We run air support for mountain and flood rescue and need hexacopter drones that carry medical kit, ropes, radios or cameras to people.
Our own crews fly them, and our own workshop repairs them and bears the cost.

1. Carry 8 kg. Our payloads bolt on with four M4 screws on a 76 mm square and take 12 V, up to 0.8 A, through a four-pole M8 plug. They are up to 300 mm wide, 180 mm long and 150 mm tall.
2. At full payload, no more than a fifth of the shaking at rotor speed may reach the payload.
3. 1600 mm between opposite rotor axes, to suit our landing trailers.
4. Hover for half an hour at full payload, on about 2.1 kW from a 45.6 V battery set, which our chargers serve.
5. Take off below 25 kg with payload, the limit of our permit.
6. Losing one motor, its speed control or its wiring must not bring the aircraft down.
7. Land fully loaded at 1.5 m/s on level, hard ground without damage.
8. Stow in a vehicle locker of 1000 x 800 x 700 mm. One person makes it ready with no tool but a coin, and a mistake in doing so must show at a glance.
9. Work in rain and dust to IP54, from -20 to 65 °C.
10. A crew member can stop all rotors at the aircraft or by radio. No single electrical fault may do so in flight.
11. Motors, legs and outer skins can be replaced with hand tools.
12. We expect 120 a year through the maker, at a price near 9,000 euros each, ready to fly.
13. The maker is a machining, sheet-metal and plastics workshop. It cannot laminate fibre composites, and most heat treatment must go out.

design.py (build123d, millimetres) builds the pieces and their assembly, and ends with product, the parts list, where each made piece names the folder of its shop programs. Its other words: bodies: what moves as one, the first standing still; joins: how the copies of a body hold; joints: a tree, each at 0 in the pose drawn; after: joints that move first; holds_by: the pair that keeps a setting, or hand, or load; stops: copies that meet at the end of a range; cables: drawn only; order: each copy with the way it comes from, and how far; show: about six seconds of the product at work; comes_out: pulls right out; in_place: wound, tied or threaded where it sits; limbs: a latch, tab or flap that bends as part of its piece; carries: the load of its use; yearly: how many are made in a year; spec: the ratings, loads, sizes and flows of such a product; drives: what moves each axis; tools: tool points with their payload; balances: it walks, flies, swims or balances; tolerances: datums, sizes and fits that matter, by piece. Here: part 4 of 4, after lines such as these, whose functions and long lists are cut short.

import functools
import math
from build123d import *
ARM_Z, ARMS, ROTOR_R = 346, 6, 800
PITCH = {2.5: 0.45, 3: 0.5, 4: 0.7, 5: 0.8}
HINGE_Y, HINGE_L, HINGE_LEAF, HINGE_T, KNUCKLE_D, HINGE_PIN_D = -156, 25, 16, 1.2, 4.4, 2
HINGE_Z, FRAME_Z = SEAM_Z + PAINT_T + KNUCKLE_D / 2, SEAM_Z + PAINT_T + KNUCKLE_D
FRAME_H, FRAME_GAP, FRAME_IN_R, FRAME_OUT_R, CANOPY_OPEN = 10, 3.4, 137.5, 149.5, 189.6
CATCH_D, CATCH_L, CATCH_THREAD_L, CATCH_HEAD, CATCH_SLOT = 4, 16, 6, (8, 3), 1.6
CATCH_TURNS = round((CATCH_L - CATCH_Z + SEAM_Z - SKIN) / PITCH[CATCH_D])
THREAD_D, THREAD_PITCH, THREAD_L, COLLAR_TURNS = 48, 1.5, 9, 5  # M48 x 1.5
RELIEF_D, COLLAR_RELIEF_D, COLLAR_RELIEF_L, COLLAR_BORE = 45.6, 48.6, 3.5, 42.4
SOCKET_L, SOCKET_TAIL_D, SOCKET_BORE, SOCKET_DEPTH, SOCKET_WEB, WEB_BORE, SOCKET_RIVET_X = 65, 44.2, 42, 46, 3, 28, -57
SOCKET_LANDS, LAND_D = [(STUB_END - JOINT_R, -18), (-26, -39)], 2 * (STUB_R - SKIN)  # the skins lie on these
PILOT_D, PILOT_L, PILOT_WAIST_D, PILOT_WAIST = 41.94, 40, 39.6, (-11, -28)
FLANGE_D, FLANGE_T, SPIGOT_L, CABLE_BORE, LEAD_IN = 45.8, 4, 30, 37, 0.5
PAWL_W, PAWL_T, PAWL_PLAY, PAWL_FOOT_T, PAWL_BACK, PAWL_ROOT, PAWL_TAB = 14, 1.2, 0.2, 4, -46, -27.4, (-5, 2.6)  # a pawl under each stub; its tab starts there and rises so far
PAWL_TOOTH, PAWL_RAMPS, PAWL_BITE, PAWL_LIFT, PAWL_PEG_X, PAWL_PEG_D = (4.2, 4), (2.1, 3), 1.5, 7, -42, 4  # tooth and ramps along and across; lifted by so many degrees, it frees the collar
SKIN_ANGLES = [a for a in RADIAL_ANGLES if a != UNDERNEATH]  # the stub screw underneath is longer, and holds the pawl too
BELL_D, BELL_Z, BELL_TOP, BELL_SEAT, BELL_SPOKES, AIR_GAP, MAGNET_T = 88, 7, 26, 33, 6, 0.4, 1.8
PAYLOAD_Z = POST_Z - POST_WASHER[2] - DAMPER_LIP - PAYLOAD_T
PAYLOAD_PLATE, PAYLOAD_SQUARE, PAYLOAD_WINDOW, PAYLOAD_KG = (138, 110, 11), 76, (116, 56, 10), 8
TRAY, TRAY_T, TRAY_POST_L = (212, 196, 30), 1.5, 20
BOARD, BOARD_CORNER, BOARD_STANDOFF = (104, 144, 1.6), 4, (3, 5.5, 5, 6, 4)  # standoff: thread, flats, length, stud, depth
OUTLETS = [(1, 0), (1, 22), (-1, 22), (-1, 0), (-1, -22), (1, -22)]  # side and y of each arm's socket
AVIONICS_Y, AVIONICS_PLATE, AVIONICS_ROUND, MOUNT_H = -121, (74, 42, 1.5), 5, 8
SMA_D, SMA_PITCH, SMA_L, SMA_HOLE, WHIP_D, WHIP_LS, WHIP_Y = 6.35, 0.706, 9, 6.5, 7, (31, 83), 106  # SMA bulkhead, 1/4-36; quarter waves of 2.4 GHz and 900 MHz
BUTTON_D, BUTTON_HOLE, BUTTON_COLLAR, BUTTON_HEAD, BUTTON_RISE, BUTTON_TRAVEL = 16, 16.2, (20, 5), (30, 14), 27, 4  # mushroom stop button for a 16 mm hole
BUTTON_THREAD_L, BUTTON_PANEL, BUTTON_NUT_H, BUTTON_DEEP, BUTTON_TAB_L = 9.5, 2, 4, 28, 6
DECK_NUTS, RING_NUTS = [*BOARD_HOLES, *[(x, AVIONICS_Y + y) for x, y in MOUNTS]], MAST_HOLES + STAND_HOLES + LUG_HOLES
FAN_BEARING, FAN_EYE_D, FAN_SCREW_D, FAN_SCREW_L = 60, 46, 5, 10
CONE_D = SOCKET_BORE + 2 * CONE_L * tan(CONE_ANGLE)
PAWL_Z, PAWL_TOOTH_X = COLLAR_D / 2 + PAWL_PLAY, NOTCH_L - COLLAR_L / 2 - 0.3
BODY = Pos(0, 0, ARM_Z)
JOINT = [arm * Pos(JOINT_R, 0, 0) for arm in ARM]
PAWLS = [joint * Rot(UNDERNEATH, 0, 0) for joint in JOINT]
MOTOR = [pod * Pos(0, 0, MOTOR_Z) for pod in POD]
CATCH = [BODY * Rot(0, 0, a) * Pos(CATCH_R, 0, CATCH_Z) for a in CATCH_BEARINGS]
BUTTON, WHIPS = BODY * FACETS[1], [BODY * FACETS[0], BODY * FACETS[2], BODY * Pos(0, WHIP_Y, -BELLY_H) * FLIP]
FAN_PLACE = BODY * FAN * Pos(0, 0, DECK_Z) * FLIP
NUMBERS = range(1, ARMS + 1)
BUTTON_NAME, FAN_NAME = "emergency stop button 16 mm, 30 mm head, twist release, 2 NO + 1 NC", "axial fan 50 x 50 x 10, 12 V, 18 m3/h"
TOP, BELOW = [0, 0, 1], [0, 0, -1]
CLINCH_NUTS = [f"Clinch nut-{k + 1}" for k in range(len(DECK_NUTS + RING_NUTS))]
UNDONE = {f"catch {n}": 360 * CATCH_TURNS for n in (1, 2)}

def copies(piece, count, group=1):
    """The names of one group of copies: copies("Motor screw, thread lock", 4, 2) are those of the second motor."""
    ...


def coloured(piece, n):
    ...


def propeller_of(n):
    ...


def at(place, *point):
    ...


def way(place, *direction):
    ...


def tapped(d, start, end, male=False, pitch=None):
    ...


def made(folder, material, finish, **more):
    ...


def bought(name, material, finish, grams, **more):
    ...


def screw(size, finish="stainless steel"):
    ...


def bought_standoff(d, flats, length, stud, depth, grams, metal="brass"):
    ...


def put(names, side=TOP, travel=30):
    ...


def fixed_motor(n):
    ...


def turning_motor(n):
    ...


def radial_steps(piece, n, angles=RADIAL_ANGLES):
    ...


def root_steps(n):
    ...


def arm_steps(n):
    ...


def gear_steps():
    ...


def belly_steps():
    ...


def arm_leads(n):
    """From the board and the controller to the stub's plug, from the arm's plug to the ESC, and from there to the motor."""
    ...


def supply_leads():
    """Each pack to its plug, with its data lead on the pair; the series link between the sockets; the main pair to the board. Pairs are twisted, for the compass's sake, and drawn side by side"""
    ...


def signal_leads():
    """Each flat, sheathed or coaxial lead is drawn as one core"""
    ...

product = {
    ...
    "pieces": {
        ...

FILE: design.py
        "Stop button head": bought(BUTTON_NAME, "PA6", "red plastic", 6),
        "Stop button nut": bought(BUTTON_NAME, "PA6", "grey plastic", 1.5, threads=[tapped(BUTTON_D, (0, 0, -BUTTON_PANEL - BUTTON_NUT_H), (0, 0, -BUTTON_PANEL), False, 1)]),
        "Stop button contacts": bought(BUTTON_NAME, "PA6", "grey plastic", 6.5),
        **{f"{link} aerial": bought(f"quarter-wave whip aerial {band}, on a sealed SMA bulkhead", "TPE on brass", "black plastic", grams, threads=[tapped(SMA_D, (0, 0, 0), (0, 0, -SMA_L), True, SMA_PITCH)])
           for link, band, grams in (("Control", "2.4 GHz", 6), ("Telemetry", "900 MHz", 9))},
        "Aerial nut": bought("SMA panel nut 1/4-36", "brass, nickel plated", "nickel", 0.4, threads=[tapped(SMA_D, (0, 0, 0), (0, 0, 2), False, SMA_PITCH)]),
        "Board post, thread lock": bought_standoff(*BOARD_STANDOFF, 1.2),
        "Distribution board": made("distribution_board", "FR4", "green"),
        "Board screw, thread lock": screw("ISO7380 M3x5"),
        "Board socket": bought("XT60PW-F board connector, 30 A", "nylon and brass", "yellow plastic", 4),
        "Branch plug": bought("XT60 plug, male, 30 A", "nylon and brass", "yellow plastic", 3.5),
        "Avionics damper": bought("silicone vibration mount 8 x 8, M3 stud and tapped hole", "silicone on steel ends", "blue plastic", 1.2, threads=[tapped(3, (0, 0, 0), (0, 0, -5), True), tapped(3, (0, 0, MOUNT_H), (0, 0, MOUNT_H - 5.2))]),
        "Avionics plate": made("avionics_plate", "phenolic laminate", "black plastic"),
        "Avionics screw, thread lock": screw("ISO7380 M3x6"),
        "Flight controller": bought("flight controller 5 V 2.5 W, with gyros, accelerometers and barometer, two supply inputs, two CAN ports, 8 outputs and a switched one", "plastic", "#e07a1f plastic", 40),
        "Control receiver": bought("radio control receiver 2.4 GHz, 5 V 0.3 W, 16 channels with failsafe, two switched 5 V outputs and two aerial sockets", "plastic", "black plastic", 12),
        "Telemetry transmitter": bought("telemetry radio 900 MHz, 100 mW sent, 5 V 1 W, with aerial socket", "plastic", "dark grey plastic", 20),
        "Compass": bought("three-axis compass module 5 V 0.1 W, CAN", "plastic", "white plastic", 5),
        "GNSS mast": made("gnss_mast", "PA12", "black plastic"),
        "GNSS receiver": bought("GNSS receiver 5 V 0.5 W, with patch aerial", "plastic", "white plastic", 20),
        "Plug stand": made("plug_stand", "PA12", "black plastic"),
        "Foot screw, thread lock": screw("ISO7380 M3x8"),
        "Supply socket": bought("QS8-S (2+4) connector, male, 110 A lasting, 300 A peak, and four signal pins", "nylon and brass", "black plastic", 18),
        "Battery plug": bought("QS8-S (2+4) anti-spark connector, female, 110 A lasting, 300 A peak, and four signal pins", "nylon and brass", "black plastic", 19),
        "Tray post": bought("aluminium standoff M3 x 20, female-female", "aluminium", "black anodised", 1.1, threads=[tapped(3, (0, 0, 0), (0, 0, TRAY_POST_L))]),
        "Battery tray": made("battery_tray", "aluminium 5052-H32", "black anodised"),
        "Tray screw, thread lock": screw("ISO7380 M3x8"),
        "Tray rest": made("tray_rest", "PA12", "black plastic"),
        "Board cover": made("board_cover", "PC V0", "black plastic"),
        "Battery pad": made("battery_pad", "foam", "black foam"),
        "End pad": made("end_pad", "foam", "black foam"),
        "Battery": bought("lithium polymer battery 6S 22.8 V 25 Ah, 570 Wh, 10 C, 208 x 91 x 65, with protection board and thermistor, which report on an isolated CAN bus and never cut the discharge", "lithium polymer", "#3a4a66 plastic", 2480),
        "Battery strap": bought("hook-and-loop strap, webbing 20 mm", "fabric", "black fabric", 6, flexible=True),
        "Fan frame": bought(FAN_NAME, "pbt, glass-filled", "black plastic", 13.9),
        "Fan wheel": bought(FAN_NAME, "pbt, glass-filled, on a steel ring magnet", "dark grey plastic", 9.6),
        "Fan screw": bought("self-tapping fan screw 5 x 10", "stainless steel", "stainless steel", 1.8, threads=[tapped(FAN_SCREW_D, (0, 0, 0), (0, 0, -FAN_SCREW_L), True, -1.6)]),
        "Fan gasket": made("fan_gasket", "foam", "black foam"),
        "Vent filter": bought("air filter pad 50 x 5, open-cell, water-repellent, 30 ppi", "foam", "black foam", 0.3),
    },
    "bodies": {
        "frame": ["Deck-1"],
        "canopy": ["Canopy-1", "Canopy frame-1", "Canopy leaf-1", *copies("Canopy leaf screw", 2)],
        **{f"catch {n}": [f"Catch screw-{n}", f"Catch clip-{n}"] for n in (1, 2)},
        "stop": ["Stop button head-1"],
        "fan": ["Fan wheel-1"],
        **{f"collar {n}": [f"Collar-{n}", f"Collar drag ring-{n}"] for n in NUMBERS},
        **{f"arm {n}": [f"Spigot-{n}", f"Spigot seal-{n}", f"Arm carrier-{n}", f"Arm plug-{n}", coloured("Arm tube", n), *copies("Tube screw, thread lock", 4, n), f"Lead grommet-{ARMS + n}",
                        coloured("Pod", n), *copies("Pod rivet", 2, n), f"ESC-{n}", f"Phase plug-{n}", *copies("ESC screw, thread lock", 2, n), *copies("Column sleeve", 4, n),
                        f"Motor plate-{n}", *copies("Plate screw, thread lock", 4, n), *copies("Motor screw, thread lock", 4, n), *fixed_motor(n)] for n in NUMBERS},
        **{f"rotor {n}": [*turning_motor(n), propeller_of(n), f"Propeller cap-{n}", *copies("Propeller screw, thread lock", 4, n)] for n in NUMBERS},
    },
    "joins": [
        ["Canopy frame-1", "Canopy-1", "glue"], ["Hinge pin-1", "Body leaf-1", "press"],
        *[[f"Catch insert-{n}", f"Hatch block-{n}", "press"] for n in (1, 2)],  # knurled, and melted in with a hot tip
        *[[block, "Upper shell-1", "glue"] for block in copies("Hatch block", 3) + copies("Shell lug", 4)],
        *[[nut, "Deck-1" if k < len(DECK_NUTS) else "Top ring-1", "press"] for k, nut in enumerate(CLINCH_NUTS)],
        *[join for n in NUMBERS for join in (
            [f"Seam seal-{n}", "Lower shell-1", "glue"], [f"Stub seal-{n}", f"Socket-{n}", "glue"], [f"Root tube-{n}", f"Root block-{n}", "glue"], [f"Root tube-{n}", f"Socket-{n}", "glue"],
            [f"Key pin-{n}", f"Socket-{n}", "press"],
            [f"Stub plug-{n}", f"Stub carrier-{n}", "glue"], [f"Arm carrier-{n}", f"Spigot-{n}", "glue"], [f"Arm plug-{n}", f"Arm carrier-{n}", "glue"],
            [coloured("Arm tube", n), f"Spigot-{n}", "glue"], [coloured("Pod", n), coloured("Arm tube", n), "glue"], *[[sleeve, coloured("Pod", n), "press"] for sleeve in copies("Column sleeve", 4, n)],
            [f"Lead grommet-{n}", f"Root tube-{n}", "glue"], [f"Lead grommet-{ARMS + n}", coloured("Arm tube", n), "glue"], [f"Board socket-{n}", "Distribution board-1", "solder"])],
        *[join for n in range(1, 5) for join in ([f"Tee-{n}", f"Arch-{(n + 1) // 2}", "glue"], [f"Glide shoe-{n}", f"Tee-{n}", "glue"], [f"Tray rest-{n}", "Battery tray-1", "glue"],
                                                   [f"Skid pin-{n}", f"Skid-{(n + 1) // 2}", "press"], [f"Skid pin-{n}", f"Tee-{(1, 3, 2, 4)[n - 1]}", "press"])],
        *[[f"Skid stop-{n}", f"Skid-{n}", "glue"] for n in (1, 2)],
        *[[f"Skid cap-{n}", f"Skid-{(n + 1) // 2}", "press"] for n in range(1, 5)],  # stretched on by hand
        # Plugs hold by their sprung contacts, and pull out by hand
        *[[f"Branch plug-{n}", f"Board socket-{n}", "press"] for n in NUMBERS],
        *[[f"Battery plug-{n}", f"Supply socket-{n}", "press"] for n in (1, 2)],
        # The straps close with hook and loop
        *[[strap, held, "tie"] for n in (1, 2) for strap in copies("Battery strap", 2, n) for held in (f"Battery-{n}", "Battery tray-1")],
        # Gaskets, seals, pads, cover and filters are self-adhesive; controller, radios, compass and GNSS receiver stand on foam tape and can be peeled off
        ["Canopy gasket-1", "Upper shell-1", "glue"], *[[pad, "Battery tray-1", "glue"] for pad in [*copies("Battery pad", 4), *copies("End pad", 2), "Board cover-1"]],
        ["Fan gasket-1", "Fan frame-1", "glue"], *[[pad, "Lower shell-1", "glue"] for pad in copies("Vent filter", 2)],
        ["Flight controller-1", "Avionics plate-1", "glue"], ["Control receiver-1", "Deck-1", "glue"], ["Compass-1", "Top ring-1", "glue"],
        ["Telemetry transmitter-1", "Top ring-1", "glue"], ["GNSS receiver-1", "GNSS mast-1", "glue"],
    ],
    "joints": [
        # A collar is captive on its arm: it runs off the socket's thread, and then leaves with the arm
        *[{"name": f"collar {n}", "type": "screw", "on": "frame", "moves": f"collar {n}", "at": at(JOINT[n - 1], 0, 0, 0), "axis": way(JOINT[n - 1], 1, 0, 0), "pitch": THREAD_PITCH,
           "range": [0, 360 * COLLAR_TURNS], "comes_out": True, "after": {f"lock {n}": PAWL_LIFT}, "holds_by": [f"Collar pawl-{n}", f"Collar-{n}"]} for n in NUMBERS],
        *[{"name": f"arm {n}", "type": "slide", "on": "frame", "moves": f"arm {n}", "at": at(JOINT[n - 1], 0, 0, 0), "axis": way(JOINT[n - 1], 1, 0, 0), "range": [0, PILOT_L + 5], "comes_out": True,
           "after": {f"collar {n}": 360 * COLLAR_TURNS}, "holds_by": [f"Collar-{n}", f"Spigot-{n}"]} for n in NUMBERS],
        *[{"name": f"rotor {n}", "type": "hinge", "on": f"arm {n}", "moves": f"rotor {n}", "at": at(MOTOR[n - 1], 0, 0, BELL_SEAT), "axis": TOP} for n in NUMBERS],
        {"name": "canopy", "type": "hinge", "on": "frame", "moves": "canopy", "at": at(BODY, 0, HINGE_Y, HINGE_Z), "axis": [1, 0, 0], "range": [0, CANOPY_OPEN], "after": UNDONE, "holds_by": "hand"},
        # A catch screw is captive in the canopy behind its clip: it runs off the insert's thread, and then swings away with the canopy
        *[{"name": f"catch {n}", "type": "screw", "on": "frame", "moves": f"catch {n}", "at": at(CATCH[n - 1], 0, 0, 0), "axis": TOP, "pitch": PITCH[CATCH_D], "range": [0, 360 * CATCH_TURNS],
           "comes_out": True} for n in (1, 2)],
        {"name": "stop", "type": "slide", "on": "frame", "moves": "stop", "at": at(BUTTON, 0, 0, BUTTON_RISE), "axis": way(BUTTON, 0, 0, -1), "range": [0, BUTTON_TRAVEL]},
        {"name": "fan", "type": "hinge", "on": "frame", "moves": "fan", "at": at(FAN_PLACE, 0, 0, 0), "axis": TOP},
    ],
    "limbs": [{"name": f"lock {n}", "of": f"Collar pawl-{n}", "box": [[PAWL_ROOT + 1, -PAWL_W, LAND_D / 2], [0, PAWL_W, PAWL_Z + 5]], "at": at(PAWLS[n - 1], PAWL_ROOT, 0, PAWL_Z + PAWL_T / 2),
               "axis": way(PAWLS[n - 1], 0, -1, 0), "range": [0, PAWL_LIFT]} for n in NUMBERS],
    "stops": [{"joint": "canopy", "at": CANOPY_OPEN, "between": ["Canopy-1", "Upper shell-1"]}],  # open, the dome lies on the two front stubs
    # Direct drive: 0.083 N m an ampere, so 33 A in the windings at the peak, where each rotor lifts over 7 kg.
    "drives": [{"joint": f"rotor {n}", "by": [f"Motor stator-{n}", f"Motor bell-{n}"], "rated": 1.8, "peak": 2.7, "speed": 3500 * 6} for n in NUMBERS],
    "tools": [{"on": "Payload plate-1", "at": at(BODY, 0, 0, PAYLOAD_Z), "payload_kg": PAYLOAD_KG}],
    "carries": [{"on": ["Payload plate-1"], "newtons": 80}],

    # 45.6 V: two 6S packs in series, QS8-S plugs (the isolator), 8 AWG soldered to the board; 46 A in hover, 96 A lasting, 168 A for seconds.
    #   Each pack reports its temperature and its cells to the controller, through the signal pins of its plug; nothing in it opens the circuit in flight.
    #   The packs warm by 15 K in a flight without cooling. The fan drives 5 m3/h past them whenever the air is cooler than they are and they are over 25 C.
    #   The controller does not arm over 45 C, warns at 54 C, and lands at 57 C, short of the cells' 60 C.
    #   Six branches of 14 AWG, 16 A lasting, which each ESC holds to 28 A: a 30 A fuse and a MOSFET on the board, XT60, the XT90 pair in the coupling, the ESC,
    #   three phase leads with their sealed plug, the motor. No fuse and no gate supply is common to all: a short in one arm or MOSFET stays there, and five rotors and the controller go on.
    # 5 V A, 1 A from the board: flight controller, GNSS receiver, compass and control receiver, 0.7 A in all, with the current and voltage signals.
    # 5 V B, 1 A from the board: the telemetry radio, 0.2 A, and the controller's second input, which takes over if A fails.
    # 12 V, 1 A from the board: the payload outlet, with one output of the controller for a release, and the fan, 0.1 A, which the controller switches by a MOSFET.
    #   Each of the three converters has a 1 A fuse. The payload may draw 0.9 A.
    # No lead fits a socket of the board that has another pin-out: JST GH with 2 poles for 5 V B, 3 for the kill, 4 for the button, 5 for the payload, 6 for 5 V A; ZH for the fan, SH for its switch.
    # Signals: a white twisted pair, signal and return, from the controller to each ESC's opto-coupler. The rotors are sensed by back-EMF and have no brake.
    # Stop: the six MOSFETs turn off, without the controller, when line A is raised and line B is grounded. The button under the tail does both with two contacts,
    #   the receiver with two outputs; one alone, a leak on one line or a broken lead stops nothing in flight.
    #   The button's third contact disarms the controller once the current has fallen to nothing, so that its release starts no rotor. Packs are plugged in and the canopy is shut with the button pressed;
    #   arming is by radio, from outside the rotors, and the radio's kill is set before anybody comes near.
    "cables": [*[cable for n in NUMBERS for cable in arm_leads(n)], *supply_leads(), *signal_leads()],
    # Each lead is laid and soldered as the pieces at its ends go in, and is no step of its own
    "order": [
        {"put": ["Deck-1"]}, put(CLINCH_NUTS[:len(DECK_NUTS)], BELOW, 5),
        *[step for n in NUMBERS for step in root_steps(n)],
        put(copies("Root screw, thread lock", 40)[24:], BELOW, 10),
        put(copies("Gear plate", 2), BELOW), put(copies("Gear screw, thread lock", 8), BELOW, 15),
        put(copies("Payload post", 4), BELOW), put(copies("Post screw, thread lock", 4), TOP, 10), put(copies("Tray post", 4), TOP, 60), put(copies("Tray screw, thread lock", 4), BELOW, 10),
        put(copies("Belly post", 4), BELOW), put(copies("Belly post screw, thread lock", 4), TOP, 10), put(["Fan frame-1", "Fan wheel-1"], BELOW), put(copies("Fan screw", 2), TOP, 12), put("Fan gasket-1", BELOW, 10),
        {"group": "belly", "steps": belly_steps()}, put("@belly", BELOW, 90), put(copies("Belly screw, locking patch", 4), BELOW, 10),
        put(copies("Arch bracket", 4), BELOW), put(copies("Bracket screw, thread lock", 8), TOP, 15),
        put(copies("Board post, thread lock", 4) + copies("Avionics damper", 4), TOP, 10),
        {"group": "board", "steps": [{"put": ["Distribution board-1"]}, put(copies("Board socket", 6), TOP, 10)]},
        put("@board", TOP, 60), put(copies("Board screw, thread lock", 4), TOP, 10),
        *[put(f"Branch plug-{n}", [OUTLETS[n - 1][0], 0, 0], 10) for n in NUMBERS],
        put("Avionics plate-1", TOP, 50), put(copies("Avionics screw, thread lock", 4), TOP, 10), put(["Flight controller-1", "Control receiver-1"], TOP, 50),
        {"group": "ring", "steps": [{"put": ["Top ring-1"]}, put(CLINCH_NUTS[len(DECK_NUTS):], BELOW, 5)]}, put("@ring"), put(copies("Root screw, thread lock", 24), TOP, 10),
        put(copies("Supply socket", 2), TOP, 20), put(["Plug stand-1", "GNSS mast-1"], TOP, 25), put(copies("Foot screw, thread lock", 4), TOP, 10),
        put(["GNSS receiver-1", "Compass-1", "Telemetry transmitter-1"], TOP, 20),
        *[{"group": f"catch block {n}", "steps": [{"put": [f"Hatch block-{n}"]}, put(f"Catch insert-{n}", TOP, 10)]} for n in (1, 2)],
        {"group": "back", "steps": [{"put": ["Upper shell-1"]}, put(["@catch block 1", "@catch block 2", "Hatch block-3", *copies("Shell lug", 4)], BELOW, 60),
                                    put("Canopy gasket-1"), put("Body leaf-1"), put(copies("Body leaf screw", 2), TOP, 12)]},
        put("@back", TOP, 90), put(copies("Lug screw, thread lock", 4), TOP, 10),
        *[step for n in NUMBERS for step in radial_steps("Stub screw, locking patch", n, SKIN_ANGLES)],
        put(copies("Collar pawl", ARMS), BELOW, 10), put(copies("Pawl screw, locking patch", ARMS), BELOW, 10),
        *gear_steps(),
        {"group": "payload", "steps": [{"put": ["Payload plate-1"]}, put(copies("Payload damper", 4), BELOW, 12), put(copies("Payload standoff, thread lock", 4), BELOW, 10)]},
        put(copies("Damper washer", 4), BELOW, 35), put(copies("Rebound washer", 4), BELOW, 35), put("@payload", BELOW, 35), put(copies("Payload washer", 4), BELOW, 10), put(copies("Damper screw, thread lock", 4), BELOW, 10),
        *[step for n in NUMBERS for step in arm_steps(n)],
        put([propeller_of(n) for n in NUMBERS], TOP, 15), put(copies("Propeller cap", 6), TOP, 10), put(copies("Propeller screw, thread lock", 24), TOP, 20),
        {"group": "tray", "steps": [{"put": ["Battery tray-1"]}, put(copies("Tray rest", 4), BELOW, 10), put(["Board cover-1", *copies("Battery pad", 4), *copies("End pad", 2)])]},
        put("@tray", TOP, 80), put(copies("Tray screw, thread lock", 4, 2), TOP, 10), put(copies("Battery", 2), TOP, 80),
        *[{"put": [strap], "in_place": "tied"} for strap in copies("Battery strap", 4)], put(copies("Battery plug", 2), TOP, 12),
        {"group": "canopy", "steps": [{"put": ["Canopy-1"]}, put("Canopy frame-1", BELOW), put("Canopy leaf-1", BELOW, 10), put(copies("Canopy leaf screw", 2), BELOW, 10),
                                      put(copies("Catch screw", 2), TOP, 25), *[put(f"Catch clip-{n}", way(CATCH[n - 1], -1, 0, 0), 20) for n in (1, 2)]]},
        put("@canopy", TOP, 70), put("Hinge pin-1", [1, 0, 0], 30),
    ],
    "show": [
        {"move": {"stop": BUTTON_TRAVEL}, "seconds": 0.2}, {"move": UNDONE, "seconds": 0.4}, {"move": {"canopy": 100}, "seconds": 0.8}, {"move": {"canopy": 0}, "seconds": 0.6},
        {"move": dict.fromkeys(UNDONE, 0), "seconds": 0.4}, {"move": {"stop": 0}, "seconds": 0.2},
        {"move": {f"rotor {n}": (-1) ** n * 360 for n in NUMBERS}, "seconds": 1.2, "steady": True},
        {"move": {f"rotor {n}": (-1) ** n * 2880 for n in NUMBERS}, "seconds": 3, "steady": True},
    ],
    "tolerances": {
        "Socket": {"general": "ISO 2768-mK", "datums": [[0, 0, (CONE_D + RELIEF_D) / 4], [-20, 0, SOCKET_BORE / 2]], "features": [{"at": [-20, 0, SOCKET_BORE / 2], "size": "H7", "ra": 1.6}]},
        "Spigot": {"general": "ISO 2768-mK", "datums": [[FLANGE_T, 0, 22], [-34, 0, -PILOT_D / 2]], "features": [{"at": [-34, 0, -PILOT_D / 2], "size": "h7", "ra": 1.6}]},
    },
    "spec": {"grams": 11700, "volts": 45.6, "watts": 2100, "run_hours": 0.5, "ip": 54, "celsius": [-20, 65], "use": "aircraft, outdoor", "rpm": 2350},
}
